**Product**

A radio-controlled, hand-launched aeroplane with a pusher propeller, flown through its own nose camera (FPV).

**Who needs it, and why**

Schools, university labs and flying clubs order it from our catalogue for teaching and aerial video. They have no runway and no workshop at the field, and they repair what they break.

**Goals**
- One person rigs and packs it without tools.
- It is thrown by hand and lands on its belly, on grass or gravel. Parts that scrape can be renewed.
- The camera sees 120° across with no airframe or propeller in the picture.
- It balances with different packs and nose loads, without ballast.
- In a nose-first landing the pack stays off the camera.

**Targets**
- Volume: 1,500 a year
- Span: 1.5 m at most
- Longest piece when packed: 1.1 m
- Flying mass: 1.5 kg at most
- Payload: 100 g of camera and video gear in the nose
- Flight time: 15 minutes
- Stalling speed: 11 m/s at most
- Strength: a 4 g pull-out at full mass
- Drive rated at 400 W, 14.8 V
- Control in pitch, roll and yaw
- Air temperature in flight: 0 to 35 °C

**Must fit**
- Four-cell LiPo packs of 14.8 V, up to 140 × 35 × 35 mm, with an XT60 plug
- Camera 19 mm wide, with an M2 screw in each side
- Video unit 30 mm square, with M2 holes on a 25.5 mm square
- Six-channel receiver, with three-pin plugs at 2.54 mm pitch

**Open**

Layout, materials, processes and suppliers.

The designer's answer:

**What the throw and the pull-out ask**

I size at the 1.5 kg limit. A 4 g pull-out is 1.5 × 9.81 × 4 = 59 N, or 29 N a wing panel. Two panels of 10.7 dm² each, at a lift coefficient of 1.1, stall at √(2 × 14.7 / (1.2 × 0.214 × 1.1)) = 10.2 m/s.

For the tail I take 25 m/s, where the air's pressure is 375 Pa. A 4.0 dm² stabiliser then gives 0.8 × 375 × 0.040 = 12 N, and a 2.0 dm² fin 6 N. A tail-first landing puts the whole weight, 15 N, on the tail skid, and a hard one more.

**Getting the tail past the propeller**

| Option | Verdict |
|---|---|
| Flying wing | No tail arm to trim a changing nose load; loses |
| Two booms beside the propeller | They must stand over 102 mm out, in the removable panels, so rigging a wing would also mean joining the tail; loses |
| One boom under a raised propeller | Wings and tail come off separately; chosen |
| One-piece wing | 1.3 m long, over the 1.1 m limit; loses |
| Two panels on joiners | 619 mm each; chosen |
| Printed wing shell, 0.8 mm PLA | 0.21 m² × 0.8 mm × 1.24 g/cm³ = 210 g a panel; loses |
| Solid bead foam round carbon tubes | 1.5 l × 60 g/l = 90 g a panel before tubes; chosen |

The 203 mm propeller clears the boom by 10 mm. That puts its axis 119.5 mm above the boom's, so throttle pushes the nose down and must be trimmed out. At 10.2 m/s the stabiliser gives only 12 N × (10.2 / 25)² = 2 N. Whether that holds the nose up when the motor starts after the throw must be worked out before production; if not, the motor must be tilted.

**Wings that click on**

Two carbon joiners, 7.9 and 5.9 mm, run from panel to panel through a printed centre frame, into sleeves moulded in the foam. If the front joiner carried everything, its stress at the centre plane would be 29 N × 358 mm / 32.3 mm³ = 320 MPa. Carbon tube commonly takes twice that; the bought tube is to be tested. Past the front sleeve's end, 338 mm out, the rear sleeve alone sees 2,420 N mm / 15.5 mm³ = 156 MPa.

A barbed ASA arm, 10 × 3.4 mm, catches each root rib. A fingertip on its button frees it with about 3 N. PLA, at 3.3 GPa against ASA's 2, would take 4 to 5 N, but it can soften in a closed car in the sun, and could then let go of a wing in flight. An O-ring brakes each joiner when the wings are off. The aileron's lead plugs itself in as the panel slides home. The stabiliser halves use a smaller joiner, a pin and a two-armed latch.

**The boom**

It is a 16 × 15 mm carbon tube. The tail-first landing bends it most at the collar: 15 N × 289 mm / 91.5 mm³ = 47 MPa, before any shock, which is to be tested. At each end a lip stops it and a 2 mm key in a notch clocks it, so the tail is bonded on square.

**Surfaces and servos**

A hinge web of foam at the 3 mm wall I hold for mouldings would be too stiff. Each surface is therefore a moulding of its own, on two glass-fibre tapes laid back to back. Both flanks lean 15°, so the V closes by 30°; the greatest throw is 25°.

The aileron needs most torque: 0.3 × 375 Pa × 0.0118 m² × 0.045 m = 0.06 N m. A 9 g class servo stalls at 0.18 N m. Its 15 mm arm drives a horn eye 24.9 mm from the hinge, which gives 0.30 N m, or 0.10 at a third of stall. Elevators and rudder are smaller and use the same servo.

**Power**

An 8 × 5 propeller at 15,000 rpm takes about 0.05 × 1.2 × 250³ × 0.203⁵ = 320 W, or 0.21 N m. A 1400 Kv motor gives 6.8 mN m an ampere: 0.27 N m at 40 A and 0.18 at 27 A. The controller allows 40 A for 10 s, for launch and climb, then holds 400 W / 14.8 V = 27 A, as 25 A would give only 370 W; full throttle falls to about 14,200 rpm. Static thrust is estimated at 14 N.

**A pack that slides**

The nose gear sits about 290 mm ahead of the balance point. Adding 100 g there is offset by sliding a 270 g pack 100 × 290 / 270 = 107 mm aft. The strap slides 135 mm along the tray's slots. Ahead of the pack, a 4 mm plywood bulkhead laps foam ribs by 5 mm a side. With a 330 g pack at 20 g, the ribs see 65 N / 325 mm² = 0.2 MPa on average. If they take it all, the 7.5 × 4 mm strip above each air window bends at 32 N × 11.5 mm / 20 mm³ = 18 MPa.

**Air and leads**

Air enters beside the camera and through the nose lid's finger hole. It passes the video unit and the controller, and leaves at the belly and the pylon. The cowl's air leaves through the motor. Three tail leads run inside the boom. The phase leads climb the pylon from bullet plugs under the hatch. Five stalled servos at 0.8 A and the receiver take 4.1 A of the regulator's 5.

**Pieces and processes at 1,500 a year**

| Pieces | Material | Process | What it asks of the shape |
|---|---|---|---|
| Pod, wings, tail, surfaces, hatches | EPO foam, 60 g/l | Steam-moulded | 3 mm least wall; bodies parted on the centre plane; the wing's servo and lead pockets open downward |
| Frame, ribs, latches, boom collar and support, tail socket | ASA | Filament printing | Latch arms bend along the layers |
| Gear socket, nose ring, cowl, skids, tail shoe, their blocks and other small fittings | PLA | Filament printing | Skids, pads and shoe print flat side down |
| Tray, shelf, bulkhead, controller mount, firewall | Plywood | Laser cut | Flat, with tabs; the firewall's pilot holes are drilled |
| Horns | PA6 | Injection moulded | Parted at mid-blade; the foot is drafted both ways |
| Pushrods | Stainless steel | Cut, threads rolled | Straight |
| Battery pad and stop | Foam sheet | Die-cut | Flat |

Boom, joiners, sleeves, motor, propeller, servos, electrics, O-rings and screws are bought.

**Building and mending**

Frame, firewall, boom support and tray are laid in one pod half, and the other closes over them. Ring, cowl, latches and motor follow. The boom enters through its collar, where a screw holds it while the glue sets. The tail, whose halves close over its socket and the shoe's block, then goes on over its leads. Latches, wear pads, nose skid, tail shoe and motor unscrew. A glued tail shoe couldn't be renewed at the field, so two screws hold it to its block, with their heads sunk at least 1 mm. The pod's electrics lift out through the magnet-held hatch and nose lid.

**Check against the brief**

| Target | Verdict |
|---|---|
| 1,500 a year | Not shown: printing hours are to be worked out |
| Span | Met: 1,300 mm |
| Longest packed piece | Met: the fuselage, 972 mm |
| Mass | 1,300 g estimated; to be weighed |
| Payload and balance | Travel suffices by working for 100 g more in the nose; to be tested. The drawn pack already lies at its front stop, so balance with a lighter one must be worked out |
| 15 minutes | 80% of 2.6 Ah allows 8.3 A, or 123 W; cruise at 14 m/s with a glide ratio of 6 needs 12.8 N / 6 × 14 / 0.45 = 66 W, plus about 10 W for video and radio; to be tested |
| Stall | 9.5 m/s at 1.3 kg by working; to be tested |
| Hand throw, belly landing | To be tested. The propeller passes over the throwing hand, so the motor must start only after release; nothing in the model ensures that yet |
| 4 g | Tubes hold by working; to be tested |
| 400 W, 14.8 V | Met: the motor is rated at 400 W, and after 10 s the controller holds it to 27 A, or 400 W. A burst at the 40 A limit would be 592 W, so winding heat is to be tested |
| Pitch, roll, yaw | Elevators, ailerons and rudder are fitted; pitch at full throttle is open |
| 120° view | Met: 139° between the nose cheeks, from the glass |
| No tools | Met for wings and stabiliser; changing a propeller takes a spanner |
| Renewable scraping parts | Met: pads, nose skid and tail shoe unscrew |
| Pack off the camera | To be tested |
| 0 to 35 °C | Cooling to be tested |
| Pack, camera, video unit, plugs | Met for video unit, receiver and plugs: M2 on 25.5 mm, six ports, 2.54 mm pitch. The camera's bracket is 19 mm inside, without play, and must be widened. The largest pack has 4 mm to spare in the length of the hatch's opening and 0.5 mm under the bridge between the two lids; its fit is to be tested |

Weak spots: the PLA fittings, such as ring, cowl and skids, can soften in a closed car in the sun. None of them holds a wing or the tail: frame, ribs, latches, boom fittings and tail socket are ASA for that reason. It is less stiff than PLA, so the latches are to be tested. The rest stays open: the PLA fittings must go to ASA too, unless the buyer agrees to keep them from such heat. The motor circuit has no fuse, and the XT60 plug is its main switch, as is common in models of this size; the buyer is yet to be asked about both. The pack's lead reaches over 130 mm of travel; further aft the pack lies end for end.

design.py (build123d, millimetres) builds the pieces and their assembly, and ends with product, the parts list, where each made piece names the folder of its shop programs. Its other words: bodies: what moves as one, the first standing still; joins: how the copies of a body hold; joints: a tree, each at 0 in the pose drawn; loops: pins that close a linkage; cables: drawn only; order: each copy with the way it comes from, and how far; show: about six seconds of the product at work; yearly: how many are made in a year; spec: the ratings, loads, sizes and flows of such a product; drives: what moves each axis; tools: tool points with their payload; balances: it walks, flies, swims or balances. Part 1 of 3:

FILE: design.py
"""Pusher FPV aeroplane: moulded EPO airframe, printed fittings, carbon boom and spars."""
import math
from functools import cache
from typing import NamedTuple

from build123d import *


# Stations: x forward from the rudder's tip, y toward the left wing, z up from the wear pads.
SPAN, LENGTH = 1300, 972
GLUE = 0.1  # bond line
PLAY = 0.2  # on the diameter of a sliding tube
PRINTED_PLAY = 0.3  # on the diameter of a printed socket
SEAM = 0.3  # round hatches and the cowl
DRAFT = 2
MOUTH = 0.6  # lead-in chamfer of a bore
CARBON, TAPE, EPO = 1.55e-3, 1.4e-3, 60e-6  # grams a cubic millimetre

# Boom and propeller
BOOM_D, BOOM_BORE, BOOM_Z, BOOM_REAR, BOOM_FRONT = 16, 15, 42, 181, 546
BOOM_KEY_W, BOOM_KEY_L, BOOM_LIP_D, BOOM_LIP_T = 2, 6, 13, 2  # at each end a key in a notch clocks the boom, and a lip stops it
PROP_D, PROP_PITCH, PROP_CLEAR, PROP_ANGLE = 203, 127, 10, 35
MOTOR_X, MOTOR_Z = 488, BOOM_Z + BOOM_D / 2 + PROP_CLEAR + PROP_D / 2
HUB_D, HUB_H, PROP_BORE = 13, 9, 5.1
BLADE_RISE, BLADE_EDGE = 7.4, 0.4
# radius, width, thickness, sweep
BLADE_ROWS = [(4, 7, 4.2, 0), (12, 8.5, 4, 0), (22, 11, 3.4, 0), (35, 14.5, 2.8, 0), (50, 17, 2.3, 0), (65, 16.5, 1.9, 0),
              (80, 13.5, 1.6, 0.5), (92, 9.5, 1.3, 1.2), (98, 6.5, 1.2, 1.8), (PROP_D / 2, 3, 1.1, 2.4)]

# Pod: x, belly z, half width at the belly, crease z, half width at the crease, half width at the top, top z
POD_REAR = 465
POD_ROWS = [(POD_REAR, 27, 13, 42, 15, 14, 57), (498, 22, 17, 52, 21, 18, 83), (532, 17, 22, 62, 27, 24, 110), (566, 12, 28, 72, 33, 31, 125),
            (606, 8, 34, 81, 40, 38, 130), (650, 6, 39, 86, 45, 43, 131), (700, 8, 43, 86, 49, 46, 129), (750, 11, 44, 80, 50, 46, 121),
            (800, 14, 44, 73, 49, 45, 111), (850, 18, 41, 65, 46, 42, 99), (895, 22, 37, 58, 41, 37, 88), (935, 27, 30, 53, 32, 29, 75),
            (LENGTH, 35, 19, 49, 21, 19, 62)]
CHINE_R, SHOULDER_R = 4, 7
# Nacelle, cowl and pylon: x, half width, bottom z, top z
NACELLE_ROWS = [(486.5, 22.5, 122, 182), (505, 24, 108, 182), (540, 26, 107, 177), (572, 26, 108, 168)]
COWL_ROWS = [NACELLE_ROWS[-1], (588, 23, 113, 161), (602, 16, 119, 151), (612, 7, 126, 143)]
PYLON_ROWS = [(496, 13, 62, 126), (530, 20, 62, 126), (570, 26, 62, 126)]
COWL_X, COWL_WALL, COWL_SPIGOT = COWL_ROWS[0][0], 1.4, 6
COWL_INLET = [(1, 149), (4, 149), (12, 160), (1, 160)]
# Hollows in the pod's side: x, then height and depth from the top down; OUT lies just outside the skin
OUT = -0.7
SCOOP = [(690, (83, OUT), (62, OUT / 2), (58, OUT)), (740, (79, OUT), (60, 1.5), (57, OUT)), (800, (71, OUT), (55, 3), (51, OUT)),
         (860, (62, OUT), (52, 3.5), (48, OUT)), (890, (58, OUT), (57, OUT / 2), (56, OUT))]
FLUTE = [(660, (50, OUT), (32, OUT / 2), (26, OUT)), (682, (50, OUT), (33, 1.8), (26, OUT)), (750, (47, OUT), (36, 1.5), (30, OUT)),
         (820, (41, OUT), (38, OUT / 2), (35, OUT))]
GILL = [(510, (43, OUT), (42, OUT / 2), (40, OUT / 2), (39, OUT)), (553, (58, OUT), (56, 1), (35, 2.5), (33, OUT)),
        (583, (66, OUT), (65, 2), (63, 2), (62, OUT)), (586, (67, OUT), (66, OUT / 2), (65, OUT / 2), (64, OUT))]
LEG_RECESS = [(x, (33, OUT), (31, depth), (16, depth), (14, OUT)) for x, depth in [(602, OUT / 2), (604, 1.5), (634, 1.5), (636, OUT / 2)]]
NACELLE_FLUTE = [(498, (160, OUT), (155, OUT / 2), (152, OUT)), (512, (161, OUT), (155, 1.2), (151, OUT)), (555, (156, OUT), (155, OUT / 2), (153, OUT))]
PYLON_RECESS, RECESS_DEPTH = [(501, 80), (534, 80), (534, 104), (501, 104)], 1.2
DIMPLE_X, DIMPLE_Z, DIMPLE_D, DIMPLE_FLOOR = 502, 51, 4, 20
BELLY_VENT = (677, 16, 11)  # x, length, width

# Nose ring and hatches
RING_X, RING_Z, RING_RAKE, RING_W, RING_WALL, RING_LAND = 935, 49, 35, 19.5, 1.3, 0.5
RING = Plane((RING_X, 0, RING_Z), (0, 1, 0), (math.cos(math.radians(RING_RAKE)), 0, -math.sin(math.radians(RING_RAKE))))
DECK_X, DECK_Z, DECK_SLOPE = 698, 113, 11.5
DECK = Plane((DECK_X, 0, DECK_Z)).rotated((0, DECK_SLOPE, 0))
HATCH, NOSE_LID = (0, 172), (172, 232)  # from and to, along the deck
BRIDGE, BRIDGE_H, LUG_H = 14, 6.5, 4
LID_LUGS = {HATCH: (39, 35), NOSE_LID: (32, 26)}  # half widths, rear and front
MAGNET_D, MAGNET_H = 8, 3  # about 12 N a pair
MAGNET_SPOTS = {lid: (lid[0] + BRIDGE / 2, lid[1] - BRIDGE / 2) for lid in (HATCH, NOSE_LID)}
KNOB_AT, KNOB_SEAT, KNOB_W, KNOB_H, KNOB_STEM, KNOB_STEM_H = 10, 14, 10, 9, 6, 7
LID_BOSS, LID_BOSS_Z, LID_BOSS_SLOPE = (191, 226, 14), 18.5, 4  # from, to, half width; its top at the rear
# A fingertip goes through the nose lid and hooks under a lip; in flight the hole takes in air: from, to, half width
FINGER_HOLE, LIP_L, LIP_Z = (195, 211, 9), 8.5, 10.5

# Inside the pod
POD_WALL, BAY_REAR, BAY_FRONT, BAY_ROOF = 7, 553, 914, 117
# depth from the centre plane, and side view: air duct with its outlet, tail cone, pylon, nacelle, two pockets in the wing shoulder
BAYS = [(7, [(560, 76), (560, 104), (546, 110), (546, 150), (493, 150), (493, 134), (510, 128), (512, 104), (490, 102), (490, 88), (520, 88), (524, 76)]),
        (13, [(496, 33), (534, 33), (534, 61), (560, 61), (560, 112), (540, 106), (496, 68)]),
        (14, [(524, 84), (548, 84), (548, 148), (524, 148)]),
        (17, [(490, 145), (590, 144), (590, 155), (540, 169), (490, 171)]),
        (49, [(567, 122.5), (602, 122.5), (602, 134.5), (567, 130)]),
        (49, [(663, 124), (680, 125.5), (680, 131), (663, 134)])]
PEG_D, PEG_H = 6, 4
POD_PEGS = [(522, 25), (558, 138), (689, 123), (937, 67.5)]
CAMERA_X, CAMERA_Z, CAMERA_W, CAMERA_L, LENS_D, LENS_L = 952, 49, 19, 16, 14, 12
BRACKET_T, BRACKET_REAR = 1.6, -12
DUCT_REAR, DUCT_FLOOR, DUCT_LEDGE, DUCT_ROOF, INLET_X, INLET_Z, SLOT_W = 909, 33, 41, 61, 956, 57.5, 24
CAMERA_SLOT = [(DUCT_REAR, DUCT_FLOOR), (943, DUCT_FLOOR), (943, 20), (980, 20), (980, DUCT_ROOF), (DUCT_REAR, DUCT_ROOF)]
# Ram air passes beside the camera and round the video unit, then along the controller's fins to the belly vent and the pylon: front end, half width, floor
NOSE_DUCTS = [(962, 17, DUCT_LEDGE), (924, 27, DUCT_LEDGE), (940, 15.5, DUCT_FLOOR)]

# Fittings in the pod
PLY = 2
TRAY_X, TRAY_Z, TRAY_REAR, TAB_L = 762, 31, 605, 18  # it runs on under the wing, where the pack balances a gimbal in the nose
TRAY_TABS = [(-114, 73), (-36, 80), (48, 80)]  # x, width over the pair
TRAY_ROWS = [(TRAY_REAR, 26.5), (690, 36), (815, 36), (897, 26.5), (BAY_FRONT - GLUE, 26.5)]  # x, half width
TRAY_WINDOW_X, TRAY_WINDOW_PITCH, TRAY_WINDOWS = 754, 32, 9
BULKHEAD_X, BULKHEAD_T, BULKHEAD_W, BULKHEAD_H, BULKHEAD_FOOT = 904, 4, 64, 32.5, 20  # drops into grooves and the tray
BULKHEAD_RIB, BULKHEAD_WINDOW = 5, (18, 27, 25)  # lap and thickness of the grooves' foam ribs; inner y, outer y and height
SHELF_L, SHELF_W, SHELF_Z, SHELF_TONGUE = 32, 38, 35, (7, 18)  # slides in grooves, and the bulkhead keeps it there
SHELF_X = BULKHEAD_X + BULKHEAD_T + GLUE + SHELF_L / 2
TRAY_TOP, SHELF_TOP = TRAY_Z + PLY, SHELF_Z + PLY
MOUNT_L, MOUNT_H, MOUNT_TABS, MOUNT_TAB_L = 54, 27, (2, 20), 10  # stands the controller on edge in the air stream
STOP_H, STOP_W, STOP_T = 32, 36, 3  # cushions the pack's whole face
BATTERY_L, BATTERY_W, BATTERY_H = 114, 35, 32  # the bay takes 140 x 35 x 35
BATTERY_X = BULKHEAD_X - STOP_T - BATTERY_L / 2
STRAP_X, STRAP_W, STRAP_T, STRAP_SLIDE = 835, 20, 1.2, 135
PAD_X, PAD_L, PAD_W, PAD_R, PAD_T = 755, 230, 30, 4, 1
COLLAR_L, COLLAR_END, SLEEVE_D, SLEEVE_L, COLLAR_SCREW_Y = 12, 21, 19, 18, 13.5
SUPPORT_W, SUPPORT_T = 22, 10
SUPPORT_X = BOOM_FRONT + BOOM_LIP_T - SUPPORT_T
GEAR_X, GEAR_Z, GEAR_L, GEAR_W, GEAR_H, GEAR_WIRE, GEAR_WIRE_X = 630, 6.5, 40, 49, 7, 3.2, -8
WEAR_Y, WEAR_PITCH, WEAR_W, SKID_T = 20, 29, 8, 1.6
SKID = Plane((860, 0, 19)).rotated((0, -5, 0))
SKID_L, SKID_W, SKID_H, SKID_KEEL, BLOCK_L, BLOCK_H, BOSS_D = 38, 48, 10, 7, 14, 6.5, 5.6
SKID_REAR_SCREW, SKID_FRONT_SCREW = (0, 19), (22, 9)
SKID_SCREWS = [(x, side * y) for x, y in (SKID_REAR_SCREW, SKID_FRONT_SCREW) for side in (-1, 1)]
TAPPING_D, TAPPING_L, PILOT_D, TAPPING_HOLE, HEAD_ROOM = 2.5, 8, 2, 2.8, 5.4

# Motor: 2212 outrunner, four M3 at 16 and 19; z runs aft from its base
MOTOR_D, MOTOR_L, BASE_H, SHAFT_D, BELL_GROOVES = 28, 27, 5, 3.17, (9, 19)
MOTOR_HOLES = [Vector(pitch / 2, 0).rotate(Axis.Z, 45 + 90 * k) for k, pitch in enumerate((16, 19, 16, 19))]
VENT_D, VENT_PCD = 5.6, 18.8  # in the base, open between the arms of the cross
STATOR_D, STATOR_H, STATOR_Z, TUBE_D, TEETH, POLES, BELL_BORE = 22, 12, 7.5, 10, 12, 14, 25.6
BELL_SKIRT, BELL_ROOF, BELL_SPIGOT = BASE_H + 0.6, MOTOR_L - 5, 1  # the steel ring runs from skirt to roof
BEARING_D, BEARING_W, BEARING_Z = 7.94, 3.57, (1.6, 15.9)  # R2-5
CROSS_T, CROSS_PCD, CROSS_ARM, CROSS_HUB, CROSS_BORE = 2, 34, 6.4, 13, 8
FIREWALL_T, FIREWALL_W, FIREWALL_H, FIREWALL_R, FIREWALL_TAB, FIREWALL_BORE, WIRE_HOLE_Z = 6, 38, 35, 12, (22, 34), 25.4, -22
FLANGE_D, FLANGE_H, FLANGE_EDGE, FLANGE_PCD, FLANGE_HOLE, SEAT_D, SEAT_H = 20, 3, 0.3, 15, 2.2, 10.5, 9.5
STUD_D, STUD_PITCH, STUD_L, STUD_TIP, THREAD_L = 5, 0.8, 23, 0.6, 15
PILOT_BORE, PILOT_L, SERRATIONS = 3.2, 4, 18  # takes the motor's shaft; teeth on the seat
MOTOR = Plane((MOTOR_X, 0, MOTOR_Z), (0, -1, 0), (-1, 0, 0))
ROTOR = MOTOR.location * Rot(0, 0, PROP_ANGLE)

# Wing, about its trailing edge and flat underside
WING_X, WING_Z, CHORD, ROOT_Y, FLAP_Y, KINK_Y = 496, 119, 192, 66, 31, 500
WING = Pos(WING_X, 0, WING_Z)
EDGE_T = 3  # the least wall of moulded foam
NOSE_Z, KNEE, RAMP = 8.5, 124, (56, 12.8)
WING_BACK = [(94, 18), (133, 21), (169, 18)]
# y, trailing edge, leading edge, share of the thickness, rise, droop
TAPER_ROWS = [(KINK_Y, 0, CHORD, 1, 0, 0), (628, 20, 154, 0.8, 1, 0)]
TIP_ROWS = [TAPER_ROWS[-1], (637, 21, 151, 0.78, 1, 1.5), (643, 22, 147, 0.74, 1, 6), (647, 23, 141, 0.66, 1, 10), (SPAN / 2, 24, 130, 0.48, 1, 10)]
AILERON_X, AILERON_Y, AILERON_HORN_Y = 45, (237, KINK_Y), 360
RAMP_SLOPE = (RAMP[1] - EDGE_T) / RAMP[0]
AILERON_T = EDGE_T + RAMP_SLOPE * AILERON_X
FLAP_NOTCH, FLAP_SCORE = (105, 195, 3), (5, 5)  # from, to, depth; width, depth
# x, y, length, width of the places kept for flap gear
FLAP_MARKS = [(98, 133, 22, 34), (97, 131, 34, 6), (112, 142, 10, 3), (29, 126, 22, 25), (29, 206, 12, 10)]
ROOT_PANEL, ROOT_NOTCH = (54, 171, 52, 0.6), (69, 81, 55, 2.5)  # under the shoulder: from x, to x, from y, depth
WING_LEAD_X, PLUG_Z, PLUG_W, PLUG_T, PLUG_L, PLUG_KEY, GROOVE_W, GROOVE_H = 116, 6, 8, 2.6, 14, 0.7, 2.4, 4
HOLDER_W, HOLDER_L, HOLDER_ROOF, HOLDER_NOSE, HOLDER_SKIRT = 12.8, 16, 3.5, 2.8, 5  # the last three from the plug's middle
RIB_T = 2
RIB_WINDOWS = [[(72, 3), (107, 3), (107, 16), (72, 12)], [(111, 12), (131, 12), (131, 18), (111, 16.5)]]


class Spar(NamedTuple):
    """A carbon sleeve moulded into a panel, and the joiner that slides into it."""
    x: float
    z: float
    d: float
    joiner: float  # the sleeve's bore; the joiner is ground a tenth under it
    end: float  # y of the sleeve's outer end
    reach: float  # y of the joiner's end
    saddles: tuple  # where the mould cradles the sleeve; at the last a pin holds it down


MAIN_SPAR = Spar(140, 10.5, 9, 8, 338, 260, (201, 329))
REAR_SPAR = Spar(63, 7, 7, 6, 590, 190, (80, 120, 217, 400, 576))
STAB_SPAR = Spar(124, 0, 5, 4, 161, 110, (70, 154))
STAB_PIN = Spar(173, 0, 4, 3, 37, 33, ())
SADDLE_CHEEK, SADDLE_W, SADDLE_DEPTH, HOLD_DOWN_D = 4, 4, 0.6, 2.5
JOINER_PLAY = 0.1
# A stretched O-ring beside the centre frame brakes each wing joiner: bore, and cord as free and as squeezed
O_RINGS, CORD, CORD_SQUEEZED = {MAIN_SPAR: 7.1, REAR_SPAR: 5.1}, 1.6, 1.3


class Latch(NamedTuple):
    """A barbed arm, held by one screw, that springs down behind a root rib. The top of the rib's window stops its lift."""
    x: float
    z: float  # of the rib's edge that the barb catches
    arm: float  # thickness
    barb: float
    lift: float
    height: float  # over the catching edge, where the screw holds it
    catch: float  # y of the barb's face
    nose: float  # from there to the tip


# Snap latches of ASA; a fingertip frees each with 2 to 3 N
LATCH_W, LATCH_ROOM, ROOT_R, BARB_R = 10, 0.3, 0.6, 0.2
WING_LATCH = Latch(157, 6, 3.4, 1.2, 1.6, 9.2, ROOT_Y + RIB_T + 0.5, 7)
LATCH_TONGUE, LATCH_LUG, LATCH_SCREW_Z = 10, 3, 6.6  # in the frame, against its end, and the screw's height
BUTTON_Y, BUTTON_H = (55, 64), 7  # stands proud of the shoulder's underside
FRAME_W, FRAME_WALL, FRAME_WEB_Z = 34, 1.5, 9.5

# Tail
STAB_Z, STAB_Y, ELEVATOR_X, ELEVATOR_END, ELEVATOR_HORN_Y, STAB_LAND = 44, 17, 106, 181, 68, 9
STAB_LEAD_X, STAB_PLUG_Y, STAB_PLUG_Z = 136, 11, -1.5
STAB = Pos(0, 0, STAB_Z)
STAB_FOAM_Y = STAB_Y + RIB_T
STAB_LATCH = Latch(156, -3.5, 1.6, 1, 1.5, 5, STAB_FOAM_Y + 0.5, 10)
LATCH_HUB, LATCH_PAD, FINGER_W, FINGER_L = 5.2, 6.5, 16, 14.5  # the barb runs on as a pad, over a window in the stabiliser
# Each arm tapers, so that it bends evenly, and is full again in the rib: thickness at the hub and at the waist, the waist's y, the hub's fillets
LATCH_NECK, LATCH_WAIST, WAIST_Y, NECK_R = 1.4, 1, 15, 0.9
# y, trailing edge, leading edge, thickness, thickness at the hinge
STAB_ROWS = [(STAB_Y, 64, 196, 13, STAB_LAND), (152, 73, 174, 11.5, STAB_LAND), (190, 81, 162, 9.6, STAB_LAND), (198, 83, 158, 8.6, 8), (202, 85, 150, 5, 4.5)]
FIN_Z, FIN_TOP, RUDDER_TOP_X, RUDDER_LEAN, RUDDER_HORN_Z, FIN_LAND, FIN_LEAD_X, KEEL_Z = 58, 217, 27, 7.5, 101, 8, 126, 15
# z, and on as for the stabiliser
FIN_ROWS = [(KEEL_Z, 42, 200, 9, FIN_LAND), (28, 25, 200, 9, FIN_LAND), (46, 19, 200, 20, FIN_LAND), (FIN_Z, 17, 208, 20, FIN_LAND),
            (63, 16, 193, 16, FIN_LAND), (73, 14.5, 181, 14, FIN_LAND), (104, 10, 157, 13.5, FIN_LAND), (106, 12, 155.5, 13.5, FIN_LAND),
            (200, 1, 85, 10, FIN_LAND), (212, 0, 71, 9, FIN_LAND), (FIN_TOP, 3, 57, 6, 5.5)]
TONGUE_X, TONGUE_L, TONGUE_H, TOE_X, TOE_H = 92, 38, 20, 184, 3
TAIL_ROWS = [(59, 9, 35, 56), (68, 14, 32, FIN_Z), (98, STAB_Y, 30, FIN_Z), (200, STAB_Y, 27, FIN_Z), (212, 16, 27.5, FIN_Z), (240, 12, 30, 55)]
TAIL_SKID_ROWS = [(132, 6, 14, 36), (148, 9, 8, 36), (165, 10, 3, 36), (180, 9.5, 8, 36), (191, 7, 24, 36)]
SHOE_X, SHOE_Z, SHOE_R, SHOE_L, SHOE_W, SHOE_TOP = 164, 32, 29.6, 34, 14, 9.8  # the skid's shoe is an arc about this centre, flat on top
SHOE_BLOCK, SHOE_SCREWS = (27, 10, 7), (0, 10)  # length, width, height; the screws' x from the shoe's middle, ahead of the way to the latch's screw
TAIL_PEGS = [(66, 46), (170, 24)]
SOCKET_REAR, SOCKET_FRONT, SOCKET_W, SOCKET_RAIL, SOCKET_CHAMFER = 118, 214, 19.4, 1.8, 4.5
TAIL_LATCH_SEAT = STAB_Z + STAB_LATCH.z - STAB_LATCH.barb
TAIL_SCREW_SEAT, BRIDGING = TAIL_LATCH_SEAT - 2, 0.5

# Hinges and linkages. A moulded web is thinner than the foam's least wall, so two tapes, back to back, are the hinge
HINGE_GAP, HINGE_ROOT, HINGE_BEVEL, END_GAP, LAND, TAPE_W, TAPE_LEG, TAPE_T = 0.5, 0.6, 15, 1.5, 7, 13, 7, 0.1
RUDDER_HINGE_Z = (KEEL_Z + 2, FIN_TOP - 7)
SERVO_L, SERVO_T, SERVO_H, SERVO_NOSE, TOWER_H, SERVO_TOP = 22.5, 12, 22, 6, 4, -8  # 9 g class; z = 0 is the arm's middle
LUG_L, LUG_T, LUG_Z, SPLINE_D, SPLINE_TEETH = 32, 2, -13, 4.8, 21
ARM_R, ARM_T, HORN_H, HORN_L, HORN_W, HORN_BASE, HORN_KEY = 15, 2, 14, 16, 12, 1.2, 3.2
BALL_D, BALL_SEAT, BALL_TOP, LINK_L, LINK_THREAD, ROD_D, ROD_IN = 4.8, 3, 1.8, 17, 9, 1.8, 7
LONG_ROD, SHORT_ROD = 38, 26
SERVO_STALL, SERVO_SPEED = 0.18, 500  # N m, degrees a second

# Electrics
ESC_X, ESC_Y, ESC_Z, ESC_L, ESC_W = 858, 21.5, 47, 50, 26
RX_X, RX_Y, RX_L, RX_W, RX_H = 788, -29, 36, 16, 13
VTX_W, VTX_H, VTX_HOLES = 30, 10, 25.5
FUSE_X, FUSE_Y, FUSE_W, FUSE_L = 887, 24, 2.7, 6.1
RADIO_AERIAL, VIDEO_AERIAL, AERIAL_D, AERIAL_H = (720, -31), (845, -27), 5, 40
XT60_X, XT60_Y, XT60_Z = 746, 28, 62
BULLET_X, BULLET_Y, BULLET_L, BULLET_PITCH = 740, 30, 20, 6
JACK_L, SHROUD_L, SHROUD_W, SHROUD_T, LEAD_IN = 16, 8, 9.8, 4, 0.4


def rudder_x(z):
    return RUDDER_TOP_X + (FIN_TOP - z) * math.tan(math.radians(RUDDER_LEAN))


class Control(NamedTuple):
    """A control surface with its four-bar: servo arm, pushrod, horn."""
    name: str
    hinge: Vector  # on the hinge line, in the horn's plane
    ahead: Vector
    along: Vector  # the servo shaft's direction
    out: Vector  # toward the face that carries horn and servo
    thick: float  # at the hinge
    sunk: float  # from the hinge line to the servo's middle
    taper: float  # of the face under the horn
    throw: float
    rod: float  # its wire's length
    facing: int = 1  # -1: the servo's shaft is at its rear end

    def at(self, ahead=0.0, along=0.0, out=0.0):
        return self.hinge + self.ahead * ahead + self.along * along + self.out * out

    def section(self, along=0.0):
        """The plane across the hinge: x ahead, y out."""
        return Plane(self.at(along=along), self.ahead, self.ahead.cross(self.out))

    @property
    def horn(self):
        return self.section().location * Pos(-LAND, self.thick) * Rot(0, 0, self.taper)

    @property
    def horn_eye(self):
        return (self.horn * Pos(LAND, HORN_H)).position

    @property
    def arm_eye(self):
        drop = self.sunk + ARM_R - (self.horn_eye - self.hinge).dot(self.out)
        return self.horn_eye + self.ahead * math.sqrt((self.rod + 2 * (LINK_L - ROD_IN)) ** 2 - drop**2) + self.out * drop

    @property
    def shaft(self):
        return self.arm_eye - self.out * ARM_R

    @property
    def servo(self):
        return Plane(self.shaft, self.ahead * self.facing, self.along).location

    @property
    def arm(self):
        return Plane(self.shaft, self.out, self.along).location

    @property
    def eyes(self):
        """Horn and arm, each with x toward the other."""
        return [Plane(a, b - a, self.along).location for a, b in ((self.horn_eye, self.arm_eye), (self.arm_eye, self.horn_eye))]

    @property
    def balls(self):
        return [eye * Pos(0, 0, ARM_T / 2 + BALL_SEAT) for eye in self.eyes]

    @property
    def wire(self):
        return self.balls[0] * Pos(LINK_L - ROD_IN, 0, 0) * Rot(0, 90, 0)

    @property
    def leverage(self):
        return (self.horn_eye - self.hinge).length / ARM_R


FORE, LEFT, UP = Vector(1, 0, 0), Vector(0, 1, 0), Vector(0, 0, 1)
SIDES = {"right": -1, "left": 1}
AILERONS = {side: Control(f"{name} aileron", Vector(WING_X + AILERON_X, side * AILERON_HORN_Y, WING_Z + AILERON_T), FORE, LEFT * side, -UP,
                          AILERON_T, AILERON_T - SERVO_T / 2, 0, 25, LONG_ROD) for name, side in SIDES.items()}
ELEVATORS = {side: Control(f"{name} elevator", Vector(ELEVATOR_X, side * ELEVATOR_HORN_Y, STAB_Z + STAB_LAND / 2), FORE, LEFT * side, -UP,
                           STAB_LAND, 8, 5.5, 20, SHORT_ROD, -1) for name, side in SIDES.items()}
RUDDER = Control("rudder", Vector(rudder_x(RUDDER_HORN_Z), FIN_LAND / 2, RUDDER_HORN_Z), FORE.rotate(Axis.Y, -RUDDER_LEAN), UP.rotate(Axis.Y, -RUDDER_LEAN), -LEFT,
                 FIN_LAND, 7, 5.5, 20, LONG_ROD, -1)
CONTROLS = [*AILERONS.values(), *ELEVATORS.values(), RUDDER]
LOW = (Align.CENTER, Align.CENTER, Align.MIN)
HIGH = (Align.CENTER, Align.CENTER, Align.MAX)


# Sketches and forms that several pieces share

def side_view(y=0.0):
    """x forward, y up; it faces the right wing."""
    return Plane.XZ.offset(-y)


def outline(plane, points, radius=0.0):
    with BuildSketch(plane) as sketch:
        Polygon(*points, align=None)
        if radius:
            fillet(sketch.vertices(), radius)
    return sketch.sketch


def prism(sketch, way, depth, taper=0.0):
    with BuildPart() as part:
        extrude(sketch, amount=depth, dir=way, taper=taper)
    return part.part


def block(x0, x1, y0, y1, z0, z1):
    return Solid.make_box(x1 - x0, y1 - y0, z1 - z0, Plane((x0, y0, z0)))


def rod(d, start, way, length):
    return Solid.make_cylinder(d / 2, length, Plane(start, z_dir=way))


def mouth(d, start, way, size=MOUTH):
    """The lead-in of a bore that runs this way."""
    return Solid.make_cone(d / 2 + size, d / 2, size, Plane(start, z_dir=way))


def panel_plan(plane, start, end, half, radius):
    return outline(plane, [(start, -half), (end, -half), (end, half), (start, half)], radius)


def round_section(x, half, low, high, share=0.7, inset=0.0):
    with BuildSketch(Plane.YZ.offset(x)) as sketch:
        with Locations((0, (low + high) / 2)):
            RectangleRounded(2 * (half - inset), high - low - 2 * inset, share * min(half, (high - low) / 2) - inset)
    return sketch.sketch


def pod_section(x, belly, chine, crease, wide, shoulder, top, inset=0.0):
    belly, top, chine, wide, shoulder = belly + inset, top - inset, chine - inset, wide - inset, shoulder - inset
    low, high = belly + chine / 20, top - shoulder / 10
    with BuildSketch(Plane.YZ.offset(x)) as sketch:
        with BuildLine():
            ThreePointArc((-chine, low), (0, belly), (chine, low))
            Polyline((chine, low), (wide, crease), (shoulder, high))
            ThreePointArc((shoulder, high), (0, top), (-shoulder, high))
            Polyline((-shoulder, high), (-wide, crease), (-chine, low))
        make_face()
        fillet(sketch.vertices().group_by(Axis.Y)[-1], max(SHOULDER_R - inset, 3))
        fillet(sketch.vertices().group_by(Axis.Y)[0], max(CHINE_R - inset, 2))
    return sketch.sketch


def wing_section(y, rear=0, front=CHORD, share=1, rise=0, droop=0):
    """Flat below, with a straight ramp on top that carries the hinge tape."""
    def at(x, z):
        return Vector(rear + (front - rear) * x / CHORD, rise + z)

    ramp, *back = [at(x, EDGE_T + (z - EDGE_T) * share) for x, z in (RAMP, *WING_BACK)]
    nose, knee = at(CHORD, NOSE_Z * share), at(KNEE, -droop)
    with BuildSketch(side_view(y)) as sketch:
        with BuildLine():
            Polyline(knee, at(0, 0), at(0, EDGE_T), ramp)
            Spline(ramp, *back, nose, tangents=(ramp - at(0, EDGE_T), (0, -1)), tangent_scalars=(1, 0.8))
            Bezier(nose, at(CHORD, 2 * share), at(160, -droop), knee)
        make_face()
    return sketch.sketch


def tail_section(plane, hinge, rear, front, thick, land):
    """Symmetric, with parallel lands on each side of the hinge."""
    crest = (hinge + front) / 2 + LAND / 2
    with BuildSketch(plane) as sketch:
        with BuildLine():
            for side in (1, -1):
                Polyline((rear, side * EDGE_T / 2), (hinge - LAND, side * land / 2), (hinge + LAND, side * land / 2))
                Bezier((hinge + LAND, side * land / 2), (crest - 10, side * thick / 2), (crest, side * thick / 2))
                Bezier((crest, side * thick / 2), ((crest + front) / 2, side * thick / 2), (front, side * thick * 0.4), (front, 0))
            Line((rear, EDGE_T / 2), (rear, -EDGE_T / 2))
        make_face()
    return sketch.sketch


def stab_section(y, *row):
    return tail_section(side_view(y), ELEVATOR_X, *row)


def flank(depth):
    """Half the width of the hinge's V, so far under the tape."""
    return HINGE_GAP + (depth - HINGE_ROOT) * math.tan(math.radians(HINGE_BEVEL))


def behind_hinge(control, start, end, side):
    """All behind one flank of the hinge's V, from start to end along it: side 1 is the fixed flank, -1 the moving one."""
    depth, reach = 22, 80
    points = [(side * HINGE_GAP, -2), (side * HINGE_GAP, HINGE_ROOT), (side * flank(depth), depth), (-reach, depth), (-reach, -2)]
    return prism(outline(control.section(start), points), control.along, end - start)


def horn_seat(control):
    with BuildPart() as seat:
        with Locations(control.horn * Pos(-HORN_L / 2, -HORN_BASE) * Rot(-90, 0, 0)):
            Box(HORN_L + 4 * GLUE, HORN_W + 2 * GLUE, 8, align=LOW)
            Box(HORN_L / 2 + 4 * GLUE, ARM_T + 4 * GLUE, 2 * (HORN_KEY - HORN_BASE + GLUE))
    return seat.part


def servo_pocket(control):
    """Grips case and lugs, and leaves room for the arm's swing."""
    front, rear, bottom = SERVO_NOSE + GLUE, SERVO_NOSE - SERVO_L - GLUE, SERVO_TOP - SERVO_H - GLUE
    ear, low, high, swing, top = (LUG_L - SERVO_L) / 2, LUG_Z - LUG_T / 2 - GLUE, LUG_Z + LUG_T / 2 + GLUE, 13, 7
    points = [(rear, bottom), (front, bottom), (front, low), (front + ear, low), (front + ear, high), (front, high), (front, -5), (swing, -5), (swing, top),
              (-swing, top), (-swing, SERVO_TOP + GLUE), (rear, SERVO_TOP + GLUE), (rear, high), (rear - ear, high), (rear - ear, low), (rear, low)]
    x_dir = control.ahead * control.facing
    floor = Plane(control.shaft - control.out * SERVO_T / 2, x_dir, x_dir.cross(control.along))
    return prism(outline(floor, points), control.out, 20)


def lead_exit(control, end):
    """Where the lead leaves the bottom of the case: end 1 beside the shaft, -1 at the far end."""
    return (control.servo * Pos(SERVO_NOSE - SERVO_L / 2 + end * (SERVO_L / 2 - 3), 0, SERVO_TOP - SERVO_H)).position


def groove(start, end, out):
    """An open channel for a lead, whose floor runs from start to end."""
    way = (end - start).normalized()
    with BuildPart() as channel:
        with Locations(Plane((start + end) / 2, way, out)):
            Box((end - start).length + 2, GROOVE_W, 20, align=LOW)
    return channel.part


def latch_way(latch, start, end, top):
    """Room for a latch along the span, up to this height over its catching edge."""
    half = LATCH_W / 2 + LATCH_ROOM
    return block(latch.x - half, latch.x + half, start, end, latch.z - latch.barb - LATCH_ROOM, latch.z + top + LATCH_ROOM)


def spar_room(spar):
    return Solid.make_cylinder(spar.d / 2, spar.end, Plane((spar.x, 0, spar.z), -UP, LEFT))


def saddles(spar):
    half = spar.d / 2 + SADDLE_CHEEK
    return [block(spar.x - half, spar.x + half, y - SADDLE_W / 2, y + SADDLE_W / 2, -15, spar.z - spar.d / 2 + SADDLE_DEPTH) for y in spar.saddles]


def hold_down(spar):  # the mark of the mould's pin
    return rod(HOLD_DOWN_D, (spar.x, spar.saddles[-1], spar.z), UP, 15)


def mirrored(part):
    with BuildPart() as other:
        add(mirror(part, Plane.XZ, mode=Mode.PRIVATE))
    return other.part


def pegs(spots, grow=0.0):
    return [Solid.make_cone(PEG_D / 2 + grow, PEG_D / 2 - 0.4 + grow, PEG_H + 3 * grow, Plane((x, 0, z), z_dir=-LEFT)) for x, z in spots]


# Pod

@cache
def pod_form(inset=0.0):
    with BuildPart() as form:
        loft([pod_section(*row, inset) for row in POD_ROWS])
    return form.part


@cache
def cowl_form(inset=0.0):
    with BuildPart() as form:
        loft([round_section(x - inset * k / 2 - bool(inset), *row, inset=inset) for k, (x, *row) in enumerate(COWL_ROWS)])
    return form.part


def side_hollow(form, rows):
    """A faceted hollow that follows the form's left side."""
    def skin_y(x, z):
        return max(point.Y for point, _ in form.find_intersection_points(Axis((x, 0, z), LEFT)))

    sections = []
    for x, *spots in rows:
        floor = [(skin_y(x, z) - depth, z) for z, depth in spots]
        sections.append(outline(Plane.YZ.offset(x), [*floor, (60, floor[-1][1] - 2), (60, floor[0][1] + 2)]))
    with BuildPart() as hollow:
        loft(sections, ruled=True)
    return hollow.part


def pylon_form():
    with BuildPart() as recess:
        extrude(outline(Plane.XZ, PYLON_RECESS, 2), amount=40, both=True)
        loft([round_section(x, half - RECESS_DEPTH, *heights, 0.4) for x, half, *heights in PYLON_ROWS], ruled=True, mode=Mode.SUBTRACT)
    with BuildPart() as pylon:
        loft([round_section(*row, 0.4) for row in PYLON_ROWS], ruled=True)
        add(recess.part, mode=Mode.SUBTRACT)
    return pylon.part


def nacelle_form():
    with BuildPart() as nacelle:
        loft([round_section(*row) for row in NACELLE_ROWS])
        add(side_hollow(nacelle.part, NACELLE_FLUTE), mode=Mode.SUBTRACT)
    return nacelle.part


def shoulder_form():
    """The wing's stub on the pod, with its panel, notch and the opening for the latch's button."""
    rear, front, inner, depth = ROOT_PANEL
    panel = block(rear, front, inner, ROOT_Y + 1, -1, NOSE_Z) - prism(wing_section(0, rise=depth), LEFT, ROOT_Y + 2)
    rear, front, inner, depth = ROOT_NOTCH
    half = LATCH_W / 2 + LATCH_ROOM
    with BuildPart() as shoulder:
        extrude(wing_section(-1), amount=ROOT_Y + 1, dir=LEFT)
        add([block(-1, AILERON_X + 2, FLAP_Y - END_GAP, ROOT_Y + 1, -1, 30), panel, block(rear, front, inner, ROOT_Y + 1, -1, depth),
             block(WING_LATCH.x - half, WING_LATCH.x + half, BUTTON_Y[0] - 1, ROOT_Y + 1, -1, WING_LATCH.z)], mode=Mode.SUBTRACT)
    return shoulder.part


def shoulder_ways():
    """Joiners, latch and aileron lead. The lead's socket passes upright, and is turned and glued on the floor of its seat"""
    seat, low = ROOT_Y + SHROUD_L - JACK_L, PLUG_Z - SHROUD_T / 2 - GLUE
    return [*(rod(spar.joiner + PLAY, (spar.x, 0, spar.z), LEFT, ROOT_Y + 1) for spar in (MAIN_SPAR, REAR_SPAR)),
            *(mouth(spar.joiner + PLAY, (spar.x, ROOT_Y, spar.z), -LEFT) for spar in (MAIN_SPAR, REAR_SPAR)),
            latch_way(WING_LATCH, FRAME_W / 2, ROOT_Y + 1, WING_LATCH.height), jack_way(WING_LEAD_X, PLUG_Z, seat, ROOT_Y + 1, GLUE),
            block(WING_LEAD_X - SHROUD_T / 2 - PLAY, WING_LEAD_X + SHROUD_T / 2 + PLAY, FRAME_W / 2, ROOT_Y + 1, low, low + SHROUD_W + 2 * PLAY)]


def ring_seats():
    return [WING * rod(spar.joiner - JOINER_PLAY + 2 * CORD_SQUEEZED, (spar.x, 0, spar.z), LEFT, FRAME_W / 2 + CORD + 0.5) for spar in O_RINGS]


def frame_section(y, grow=0.0):
    """Guides for both joiners, and a socket and screw boss for the latches, on one web."""
    latch = WING_LATCH
    with BuildSketch(side_view(y)) as sketch:
        for spar in (MAIN_SPAR, REAR_SPAR):
            with Locations((spar.x, spar.z)):
                Circle((spar.joiner + PLAY) / 2 + FRAME_WALL + grow)
        with Locations(((latch.x + REAR_SPAR.x) / 2, FRAME_WEB_Z)):
            Rectangle(latch.x - REAR_SPAR.x, FRAME_WALL + 2 * grow)
        with Locations((latch.x, latch.z + latch.arm / 2)):
            Rectangle(LATCH_W + PRINTED_PLAY + 2 * (FRAME_WALL + grow), latch.arm + PRINTED_PLAY + 2 * (FRAME_WALL + grow))
        with Locations((latch.x, latch.z + LATCH_SCREW_Z)):
            Circle(BOSS_D / 2 + grow)
            Rectangle(BOSS_D + 2 * grow, BOSS_D / 2, align=(Align.CENTER, Align.MAX))
    return sketch.sketch


def firewall_section(z, grow=0.0):
    with BuildSketch(Plane.XY.offset(z)) as sketch:
        RectangleRounded(FIREWALL_W + 2 * grow, FIREWALL_H + 2 * grow, FIREWALL_R + grow)
        with Locations((0, -FIREWALL_TAB[1] / 2)):
            RectangleRounded(FIREWALL_TAB[0] + 2 * grow, FIREWALL_TAB[1] + 2 * grow, 4)
    return sketch.sketch


def skid_section(z, grow=0.0):
    back, half = BLOCK_L / 2 + grow, SKID_W / 2 + grow
    return outline(Plane.XY.offset(z), [(-back, -half), (back, -half), (SKID_L + grow, -4 - grow), (SKID_L + grow, 4 + grow), (back, half), (-back, half)], 2)


def pod_bay(wall):
    """The main hollow, less the bridges between the hatches and the pads that carry fittings"""
    with BuildPart() as bay:
        add(pod_form(wall))
        add(block(BAY_REAR, BAY_FRONT, -1, 60, 0, BAY_ROOF), mode=Mode.INTERSECT)
        bridges = [(HATCH[0] - 5, HATCH[0] + BRIDGE), (HATCH[1] - BRIDGE, NOSE_LID[0] + BRIDGE), (NOSE_LID[1] - BRIDGE, NOSE_LID[1] + 20)]
        add([*(DECK.location * block(start, end, -2, 60, -BRIDGE_H, 40) for start, end in bridges),
             block(GEAR_X - GEAR_L / 2 - 5, GEAR_X + GEAR_L / 2 + 5, -2, 60, 0, GEAR_Z + GEAR_H + 4),
             block(SKID.origin.X - BLOCK_L, BAY_FRONT + 1, -2, 60, 0, TRAY_Z - GLUE),
             block(BULKHEAD_X - BULKHEAD_RIB, BAY_FRONT + 1, BULKHEAD_W / 2 - BULKHEAD_RIB, 60, 0, BAY_ROOF)], mode=Mode.SUBTRACT)
    return bay.part


@cache
def pod_rooms():
    """Ducts, pockets and seats that the core forms in the left half"""
    rooms = [prism(outline(Plane.ZX.offset(-1), [(z, x) for x, z in points], 2.2), LEFT, depth + 1, DRAFT if depth < 20 else DRAFT / 2) for depth, points in BAYS]
    rooms += [DECK.location * rod(MAGNET_D + GLUE, (x, 0, 1), -UP, MAGNET_H + 1) for spots in MAGNET_SPOTS.values() for x in spots]
    rooms += [block(TRAY_X + tab - TAB_L / 2 - GLUE, TRAY_X + tab + TAB_L / 2 + GLUE, 0, span / 2 + GLUE, TRAY_Z, TRAY_TOP + GLUE) for tab, span in TRAY_TABS]
    rooms += [block(DUCT_REAR, front, -1, half, floor, DUCT_ROOF) for front, half, floor in NOSE_DUCTS]
    rooms += [
        rod(BOOM_D + 2 * GLUE, (POD_REAR - 1, 0, BOOM_Z), FORE, BAY_REAR + 2 - POD_REAR),
        rod(SLEEVE_D + 2 * GLUE, (POD_REAR - 1, 0, BOOM_Z), FORE, SLEEVE_L + 1 + GLUE),
        block(SUPPORT_X - GLUE, SUPPORT_X + SUPPORT_T + GLUE, -1, SUPPORT_W / 2 + GLUE, BOOM_Z - SUPPORT_W / 2 - GLUE, BOOM_Z + SUPPORT_W / 2 + GLUE),
        WING * prism(frame_section(-1, GLUE), LEFT, FRAME_W / 2 + 1),
        block(WING_X + WING_LEAD_X - 7, WING_X + WING_LEAD_X + 7, -1, FRAME_W / 2, 100, WING_Z + FRAME_WEB_Z),
        MOTOR.location * prism(firewall_section(-CROSS_T - FIREWALL_T, GLUE), UP, FIREWALL_T + GLUE),
        MOTOR.location * (prism(firewall_section(-CROSS_T - 1, GLUE), UP, 5) - block(-20, 20, -40, WIRE_HOLE_Z - 6, -9, 9)),
        block(GEAR_X - GEAR_L / 2 - GLUE, GEAR_X + GEAR_L / 2 + GLUE, -1, GEAR_W / 2 + GLUE, 0, GEAR_Z + GEAR_H),
        SKID.location * prism(skid_section(SKID_T, GLUE), -UP, 6),
        SKID.location * block(-BLOCK_L / 2 - GLUE, BLOCK_L / 2 + GLUE, -1, SKID_W / 2 - 1 + GLUE, 0, SKID_T + BLOCK_H),
        SKID.location * block(0, SKID_FRONT_SCREW[0] + BOSS_D / 2 + PLAY, -1, SKID_FRONT_SCREW[1] + BOSS_D / 2 + PLAY, 0, SKID_T + BLOCK_H + 5),
        prism(panel_plan(Plane.XY, BELLY_VENT[0] - BELLY_VENT[1] / 2, BELLY_VENT[0] + BELLY_VENT[1] / 2, BELLY_VENT[2] / 2, 2), UP, 25),
        prism(outline(side_view(-1), CAMERA_SLOT, 2), LEFT, SLOT_W / 2 + 1),
        block(BULKHEAD_X - BULKHEAD_RIB, BAY_FRONT, -1, BULKHEAD_W / 2 - BULKHEAD_RIB, TRAY_Z - GLUE, TRAY_TOP),  # seat of the tray's front end
        block(BULKHEAD_X - GLUE, BULKHEAD_X + BULKHEAD_T + GLUE, -1, BULKHEAD_W / 2 + GLUE, TRAY_TOP, TRAY_TOP + BULKHEAD_H + 10),
        block(DUCT_REAR, SHELF_X + SHELF_L / 2 + GLUE, -1, SHELF_W / 2 + PLAY, SHELF_Z, SHELF_TOP + PLAY),
    ]
    return rooms


@cache
def pod_shell():
    """The left half of pod, pylon, nacelle and wing shoulder."""
    with BuildPart() as nose:
        add(pod_form(RING_WALL + 2 * GLUE))
        split(bisect_by=RING.offset(-2))
    wire = GEAR_X + GEAR_WIRE_X
    with BuildPart() as shell:
        add(pod_form())
        split(bisect_by=RING, keep=Keep.BOTTOM)
        add(nose.part)
        add(DECK.location * block(HATCH[0], NOSE_LID[1], -60, 60, 0, 40), mode=Mode.SUBTRACT)
        add(pylon_form())
        add(nacelle_form())
        add(cowl_form(COWL_WALL + 2 * GLUE) & block(COWL_X - 5, COWL_X + COWL_SPIGOT, -40, 40, WING_Z + 6, 200))
        add(WING * shoulder_form())
        split(bisect_by=Plane.ZX)
        add([side_hollow(pod_form(), rows) for rows in (SCOOP, FLUTE, GILL, LEG_RECESS)], mode=Mode.SUBTRACT)
        # dimple, groove for the landing gear's wire, and the air inlet between the cheeks and the ring
        add([rod(DIMPLE_D, (DIMPLE_X, DIMPLE_FLOOR, DIMPLE_Z), LEFT, 10), block(wire - GEAR_WIRE / 2, wire + GEAR_WIRE / 2, GEAR_W / 2, 60, 0, GEAR_Z + GEAR_WIRE + 1.5),
             block(INLET_X, LENGTH + 1, -1, 60, INLET_Z, BAY_ROOF)], mode=Mode.SUBTRACT)
        add(pod_bay(POD_WALL), mode=Mode.SUBTRACT)
        add(pod_rooms(), mode=Mode.SUBTRACT)
        with Locations(WING):
            add(shoulder_ways(), mode=Mode.SUBTRACT)
    return shell.part


@cache
def make_left_pod_half():
    with BuildPart() as half:
        add(pod_shell())
        add(pegs(POD_PEGS))
        add(ring_seats(), mode=Mode.SUBTRACT)
    return half.part


@cache
def make_right_pod_half():
    with BuildPart() as half:
        add(mirrored(pod_shell()))
        add(pegs(POD_PEGS, GLUE), mode=Mode.SUBTRACT)
    return half.part


def lid_blank(lid):
    """A slice of the pod's top, about the deck, with a locating lug and a magnet seat at each end."""
    start, end = lid
    with BuildPart() as blank:
        add(DECK.to_local_coords(pod_form()))
        add(block(start + SEAM, end - SEAM, -60, 60, 0, 40), mode=Mode.INTERSECT)
        with BuildSketch(Plane.XY.reverse()):
            for x, half in zip((start + BRIDGE + SEAM + 3, end - BRIDGE - SEAM - 3), LID_LUGS[lid]):
                with Locations((x, 0)):
                    RectangleRounded(6, 2 * half, 2)
        extrude(amount=LUG_H, taper=8)
        with Locations(*[(x, 0) for x in MAGNET_SPOTS[lid]]):
            Cylinder((MAGNET_D + GLUE) / 2, MAGNET_H, align=LOW, mode=Mode.SUBTRACT)
    return blank.part


def hatch_hollow():
    rear, front = HATCH[0] + BRIDGE + 8, HATCH[1] - BRIDGE - 8
    plan = [(rear, -38), (front, -35), (front, 35), (rear, 38)]
    return prism(outline(Plane.XY.offset(-1), plan, 8), UP, 11, 20)


@cache
def make_hatch():
    with BuildPart() as hatch:
        add(lid_blank(HATCH))
        add(hatch_hollow(), mode=Mode.SUBTRACT)
        with Locations((KNOB_AT, 0, KNOB_SEAT)):
            Box(KNOB_W + 2 * GLUE, KNOB_W + 2 * GLUE, KNOB_H, align=LOW, mode=Mode.SUBTRACT)
            Cylinder(KNOB_STEM / 2 + GLUE, KNOB_STEM_H + GLUE, align=HIGH, mode=Mode.SUBTRACT)
        # shallow trough along the top
        loft([outline(Plane.YZ.offset(x), [(-half, z), (half, z), (half + 14, z + 7), (-half - 14, z + 7)])
              for x, half, z in ((25, 10, 19), (60, 14, 16.5), (140, 14, 16), (166, 10, 18))], ruled=True, mode=Mode.SUBTRACT)
    return hatch.part


def finger_room():
    rear, front, half = FINGER_HOLE
    return prism(panel_plan(Plane.XY.offset(LIP_Z), rear - LIP_L, front, half, 3), -UP, LIP_Z + LUG_H + 1, -DRAFT)


@cache
def make_nose_lid():
    rear, front, half = LID_BOSS
    top = Plane((rear, 0, LID_BOSS_Z)).rotated((0, LID_BOSS_SLOPE, 0))
    with BuildPart() as lid:
        add(lid_blank(NOSE_LID))
        add(prism(panel_plan(top, 0, front - rear, half, 4), -top.z_dir, 7, -20))
        add([finger_room(), prism(panel_plan(Plane.XY.offset(LIP_Z), *FINGER_HOLE, 3), UP, LID_BOSS_Z, -DRAFT)], mode=Mode.SUBTRACT)
    return lid.part


def make_hatch_knob():
    with BuildPart() as knob:
        Box(KNOB_W, KNOB_W, KNOB_H, align=LOW)
        fillet(knob.edges().filter_by(Axis.Z), 3)
        chamfer(knob.edges().group_by(Axis.Z)[-1], 2)
        Cylinder(KNOB_STEM / 2, KNOB_STEM_H, align=HIGH)
    return knob.part


def make_nose_ring():
    def plug(inset, z):
        return extrude(section(RING.to_local_coords(pod_form(inset)), Plane.XY.offset(z)).face(), amount=3, both=True)

    # Under the nose the raked faces would leave feather edges; each gets a land
    feathers = [plug(RING_WALL - RING_LAND, RING_W) & block(-50, 50, -50, 0, 0, 30), block(-50, 50, -50, -20, -1, 2) - plug(RING_LAND, 0)]
    with BuildPart() as ring:
        add(RING.to_local_coords(pod_form()))
        Box(120, 160, RING_W, align=LOW, mode=Mode.INTERSECT)
        add(RING.to_local_coords(pod_form(RING_WALL)), mode=Mode.SUBTRACT)
        add(feathers, mode=Mode.SUBTRACT)
    return ring.part


def make_cowl():
    with BuildPart() as cowl:
        add(cowl_form())
        add(cowl_form(COWL_WALL), mode=Mode.SUBTRACT)
        add(WING * prism(wing_section(-40, rise=GLUE), LEFT, 80), mode=Mode.SUBTRACT)
        split(bisect_by=Plane.XY.offset(WING_Z + RAMP[1]))
        for side in SIDES.values():
            extrude(outline(Plane.YZ.offset(COWL_X + COWL_SPIGOT + 2), [(side * y, z) for y, z in COWL_INLET], 1), amount=40, mode=Mode.SUBTRACT)
    return cowl.part

def make_boom_collar():
    """x = 0 is the pod's rear face. A screw through its side holds the boom while the glue sets."""
    _, belly, _, _, wide, _, top = POD_ROWS[0]
    with BuildPart() as collar:
        loft([round_section(-COLLAR_L, COLLAR_END / 2, -COLLAR_END / 2, COLLAR_END / 2, 0.95),
              *(round_section(x, wide, belly - BOOM_Z, top - BOOM_Z, 0.55) for x in (-1, 0))], ruled=True)
        add(rod(SLEEVE_D, (0, 0, 0), FORE, SLEEVE_L))
        add([rod(BOOM_D + PRINTED_PLAY, (-COLLAR_L, 0, 0), FORE, COLLAR_L + SLEEVE_L), mouth(BOOM_D + PRINTED_PLAY, (-COLLAR_L, 0, 0), FORE)], mode=Mode.SUBTRACT)
        with Locations(Plane((-COLLAR_L / 3, -COLLAR_SCREW_Y, 0), z_dir=-LEFT)):
            Cylinder(2.6, 4, align=LOW, mode=Mode.SUBTRACT)
            Cylinder(PILOT_D / 2, TAPPING_L, align=HIGH, mode=Mode.SUBTRACT)
    return collar.part


def boom_key():
    """It stands on the bore's wall, and runs from the lip along x."""
    with BuildPart() as key:
        with BuildSketch(Plane.XY.offset(-0.5)):
            Rectangle(BOOM_KEY_L, BOOM_KEY_W, align=(Align.MIN, Align.CENTER))
        extrude(amount=0.5 + (BOOM_D + PRINTED_PLAY - BOOM_LIP_D) / 2 - PLAY)
        chamfer(key.edges().filter_by(Axis.Z).group_by(Axis.X)[-1], LEAD_IN)
    return key.part


def make_boom_support():
    """z runs forward, x down."""
    bore, depth = BOOM_D + PRINTED_PLAY, SUPPORT_T - BOOM_LIP_T
    with BuildPart() as support:
        with BuildSketch():
            RectangleRounded(SUPPORT_W, SUPPORT_W, 4)
            Circle(BOOM_LIP_D / 2, mode=Mode.SUBTRACT)
        extrude(amount=SUPPORT_T)
        add([rod(bore, (0, 0, 0), UP, depth), mouth(bore, (0, 0, 0), UP)], mode=Mode.SUBTRACT)
        with Locations(Plane((bore / 2, 0, depth), -UP, -FORE)):
            add(boom_key())
    return support.part


def make_centre_frame():
    latch, spars = WING_LATCH, (MAIN_SPAR, REAR_SPAR)
    with BuildPart() as frame:
        extrude(frame_section(0), amount=FRAME_W / 2, both=True)
        add([rod(spar.joiner + PLAY, (spar.x, -FRAME_W, spar.z), LEFT, 2 * FRAME_W) for spar in spars], mode=Mode.SUBTRACT)
        add([mouth(spar.joiner + PLAY, (spar.x, side * FRAME_W / 2, spar.z), -LEFT * side, LEAD_IN) for spar in spars for side in SIDES.values()], mode=Mode.SUBTRACT)
        with Locations((latch.x, 0, latch.z + latch.arm / 2)):
            Box(LATCH_W + PRINTED_PLAY, FRAME_W, latch.arm + PRINTED_PLAY, mode=Mode.SUBTRACT)
        add(rod(PILOT_D, (latch.x, -FRAME_W, latch.z + LATCH_SCREW_Z), LEFT, 2 * FRAME_W), mode=Mode.SUBTRACT)
    return frame.part


def make_wing_latch():
    """y runs outward, and z = 0 is the edge that the barb catches. With the wing off, a driver reaches its screw from the root."""
    latch, root, (near, far) = WING_LATCH, FRAME_W / 2, BUTTON_Y
    arm, catch, tip, heel, lug = latch.arm, latch.catch, latch.catch + latch.nose, root - LATCH_TONGUE, root + LATCH_LUG
    with BuildPart() as hook:
        with BuildSketch(Plane.YZ) as side:
            Polygon((heel, MOUTH), (heel + MOUTH, 0), (near, 0), (near + 1, -BUTTON_H), (far - 1, -BUTTON_H), (far, 0), (catch, 0), (catch, -latch.barb),
                    (catch + 1.5, -latch.barb), (tip, latch.barb), (tip, arm - 0.8), (catch + 2, arm), (lug, arm), (lug, latch.height), (root, latch.height),
                    (root, arm), (heel + MOUTH, arm), (heel, arm - MOUTH), align=None)
            fillet([side.vertices().sort_by_distance(corner)[0] for corner in ((lug, arm), (near, 0), (far, 0))], ROOT_R)
            fillet(side.vertices().sort_by_distance((catch, 0))[0], BARB_R)
        extrude(amount=LATCH_W / 2, both=True)
        add(rod(TAPPING_HOLE, (0, root, LATCH_SCREW_Z), LEFT, LATCH_LUG), mode=Mode.SUBTRACT)
    return hook.part


def make_tail_latch():
    """One arm to each side; z = 0 is the edge that the barbs catch. A screw from below centres the hub and holds it."""
    latch, hub = STAB_LATCH, LATCH_HUB / 2
    arm, catch, tip, pad = latch.arm, latch.catch, latch.catch + latch.nose, latch.catch + LATCH_PAD
    half = [(hub, -latch.barb), (hub, 0), (catch, 0), (catch, -latch.barb), (pad, -latch.barb), (tip, 0.6), (tip, arm),
            (STAB_Y, arm), (WAIST_Y, LATCH_WAIST), (hub, LATCH_NECK), (hub, latch.height)]
    with BuildPart() as bar:
        with BuildSketch(Plane.YZ) as side:
            Polygon(*half, *[(-y, z) for y, z in reversed(half)], align=None)
            for y, z, radius in ((hub, 0, NECK_R), (hub, LATCH_NECK, NECK_R), (catch, 0, BARB_R)):
                fillet([side.vertices().sort_by_distance((way * y, z))[0] for way in SIDES.values()], radius)
        extrude(amount=LATCH_W / 2, both=True)
        Hole(PILOT_D / 2)
    return bar.part


def make_gear_socket():
    """Carries the wear pads, which also trap the wire of the optional landing gear."""
    with BuildPart() as socket:
        Box(GEAR_L, GEAR_W, GEAR_H, align=LOW)
        with Locations((GEAR_WIRE_X, 0)):
            Box(GEAR_WIRE, GEAR_W, GEAR_WIRE, align=LOW, mode=Mode.SUBTRACT)
        # lightened from above, between the screw bosses and the wire's channel
        add([block(GEAR_WIRE_X + 3.5, GEAR_L, 4 - WEAR_Y, WEAR_Y - 4, SKID_T, GEAR_H), block(-GEAR_L, GEAR_WIRE_X - 3.5, 4 - WEAR_Y, WEAR_Y - 4, SKID_T, GEAR_H),
             block(GEAR_WIRE_X + 3.5, WEAR_PITCH / 2 - 4, -GEAR_W, GEAR_W, SKID_T, GEAR_H)], mode=Mode.SUBTRACT)
        with GridLocations(WEAR_PITCH, 2 * WEAR_Y, 2, 2):
            Hole(PILOT_D / 2)
    return socket.part


def make_wear_pad():
    with BuildPart() as pad:
        with BuildSketch():
            SlotCenterToCenter(WEAR_PITCH, WEAR_W)
        extrude(amount=-SKID_T)
        with BuildSketch(Plane.XZ):
            with BuildLine():
                ThreePointArc((-10, -SKID_T), (0, -GEAR_Z), (10, -SKID_T))
                Line((10, -SKID_T), (-10, -SKID_T))
            make_face()
        extrude(amount=WEAR_W / 2, both=True)
        with GridLocations(WEAR_PITCH, 0, 2, 1):
            Hole(TAPPING_HOLE / 2)
    return pad.part


def make_nose_block():
    front, apart = SKID_FRONT_SCREW
    with BuildPart() as anchor:
        with BuildSketch():
            Rectangle(BLOCK_L, SKID_W - 2)
            with Locations((front / 2, 0)), GridLocations(0, 2 * apart, 1, 2):
                SlotCenterToCenter(front, BOSS_D)
            Rectangle(BLOCK_L - 4, 2 * SKID_REAR_SCREW[1] - 10, mode=Mode.SUBTRACT)
            with Locations(*SKID_SCREWS):
                Circle(PILOT_D / 2, mode=Mode.SUBTRACT)
        extrude(amount=BLOCK_H)
    return anchor.part


def make_nose_skid():
    with BuildPart() as skid:
        extrude(skid_section(0), amount=SKID_T)
        with BuildSketch(Plane.XZ) as keel:
            Polygon((-3, 0), (-2, -SKID_H), (10, -SKID_H), (SKID_L - 2, 0), align=None)
            fillet(keel.vertices().group_by(Axis.Y)[0], 3)
        extrude(amount=SKID_KEEL / 2, both=True)
        with Locations(*SKID_SCREWS):
            Hole(TAPPING_HOLE / 2)
    return skid.part


def make_battery_tray():
    edge = [(x - TRAY_X, half) for x, half in TRAY_ROWS]
    with BuildPart() as tray:
        with BuildSketch():
            Polygon(*[(x, -y) for x, y in edge], *reversed(edge), align=None)
            for x, span in TRAY_TABS:
                with Locations((x, 0)):
                    Rectangle(TAB_L, span)
            # the strap slides in these as the pack is moved aft to trim the balance
            with Locations((STRAP_X - STRAP_SLIDE / 2 - TRAY_X, 0)), GridLocations(0, BATTERY_W + 3, 1, 2):
                SlotOverall(STRAP_W + STRAP_SLIDE + 6, 4, mode=Mode.SUBTRACT)
            with Locations((TRAY_WINDOW_X - TRAY_X, 0)), GridLocations(TRAY_WINDOW_PITCH, 0, TRAY_WINDOWS, 1):
                RectangleRounded(TRAY_WINDOW_PITCH - 6, 20, 5, mode=Mode.SUBTRACT)
            with Locations(*[(ESC_X + x - TRAY_X, ESC_Y - PLY / 2) for x in MOUNT_TABS]):
                Rectangle(MOUNT_TAB_L + PLAY, PLY + PLAY, mode=Mode.SUBTRACT)
            with Locations((BULKHEAD_X + BULKHEAD_T / 2 - TRAY_X, 0)):
                Rectangle(BULKHEAD_T + PLAY, BULKHEAD_FOOT + PLAY, mode=Mode.SUBTRACT)
        extrude(amount=PLY)
    return tray.part


def make_bulkhead():
    """Stops the pack in a nose-in. Air and leads pass beside the pack; the nose lid's lug keeps it down."""
    inner, outer, high = BULKHEAD_WINDOW
    with BuildPart() as bulkhead:
        with BuildSketch():
            Rectangle(BULKHEAD_W, BULKHEAD_H, align=(Align.CENTER, Align.MIN))
            Rectangle(BULKHEAD_FOOT, PLY, align=(Align.CENTER, Align.MAX))
            with GridLocations(inner + outer, 0, 2, 1):
                RectangleRounded(outer - inner, 2 * high, 3, mode=Mode.SUBTRACT)
        extrude(amount=BULKHEAD_T)
    return bulkhead.part


def make_controller_mount():
    with BuildPart() as mount:
        with BuildSketch():
            Rectangle(MOUNT_L, MOUNT_H, align=(Align.CENTER, Align.MIN))
            with Locations(*[(x, 0) for x in MOUNT_TABS]):
                Rectangle(MOUNT_TAB_L, PLY, align=(Align.CENTER, Align.MAX))
            with Locations((0, MOUNT_H / 2)), GridLocations(MOUNT_L / 2 - 3, 0, 2, 1):
                RectangleRounded(18, 15, 4, mode=Mode.SUBTRACT)
        extrude(amount=PLY)
    return mount.part
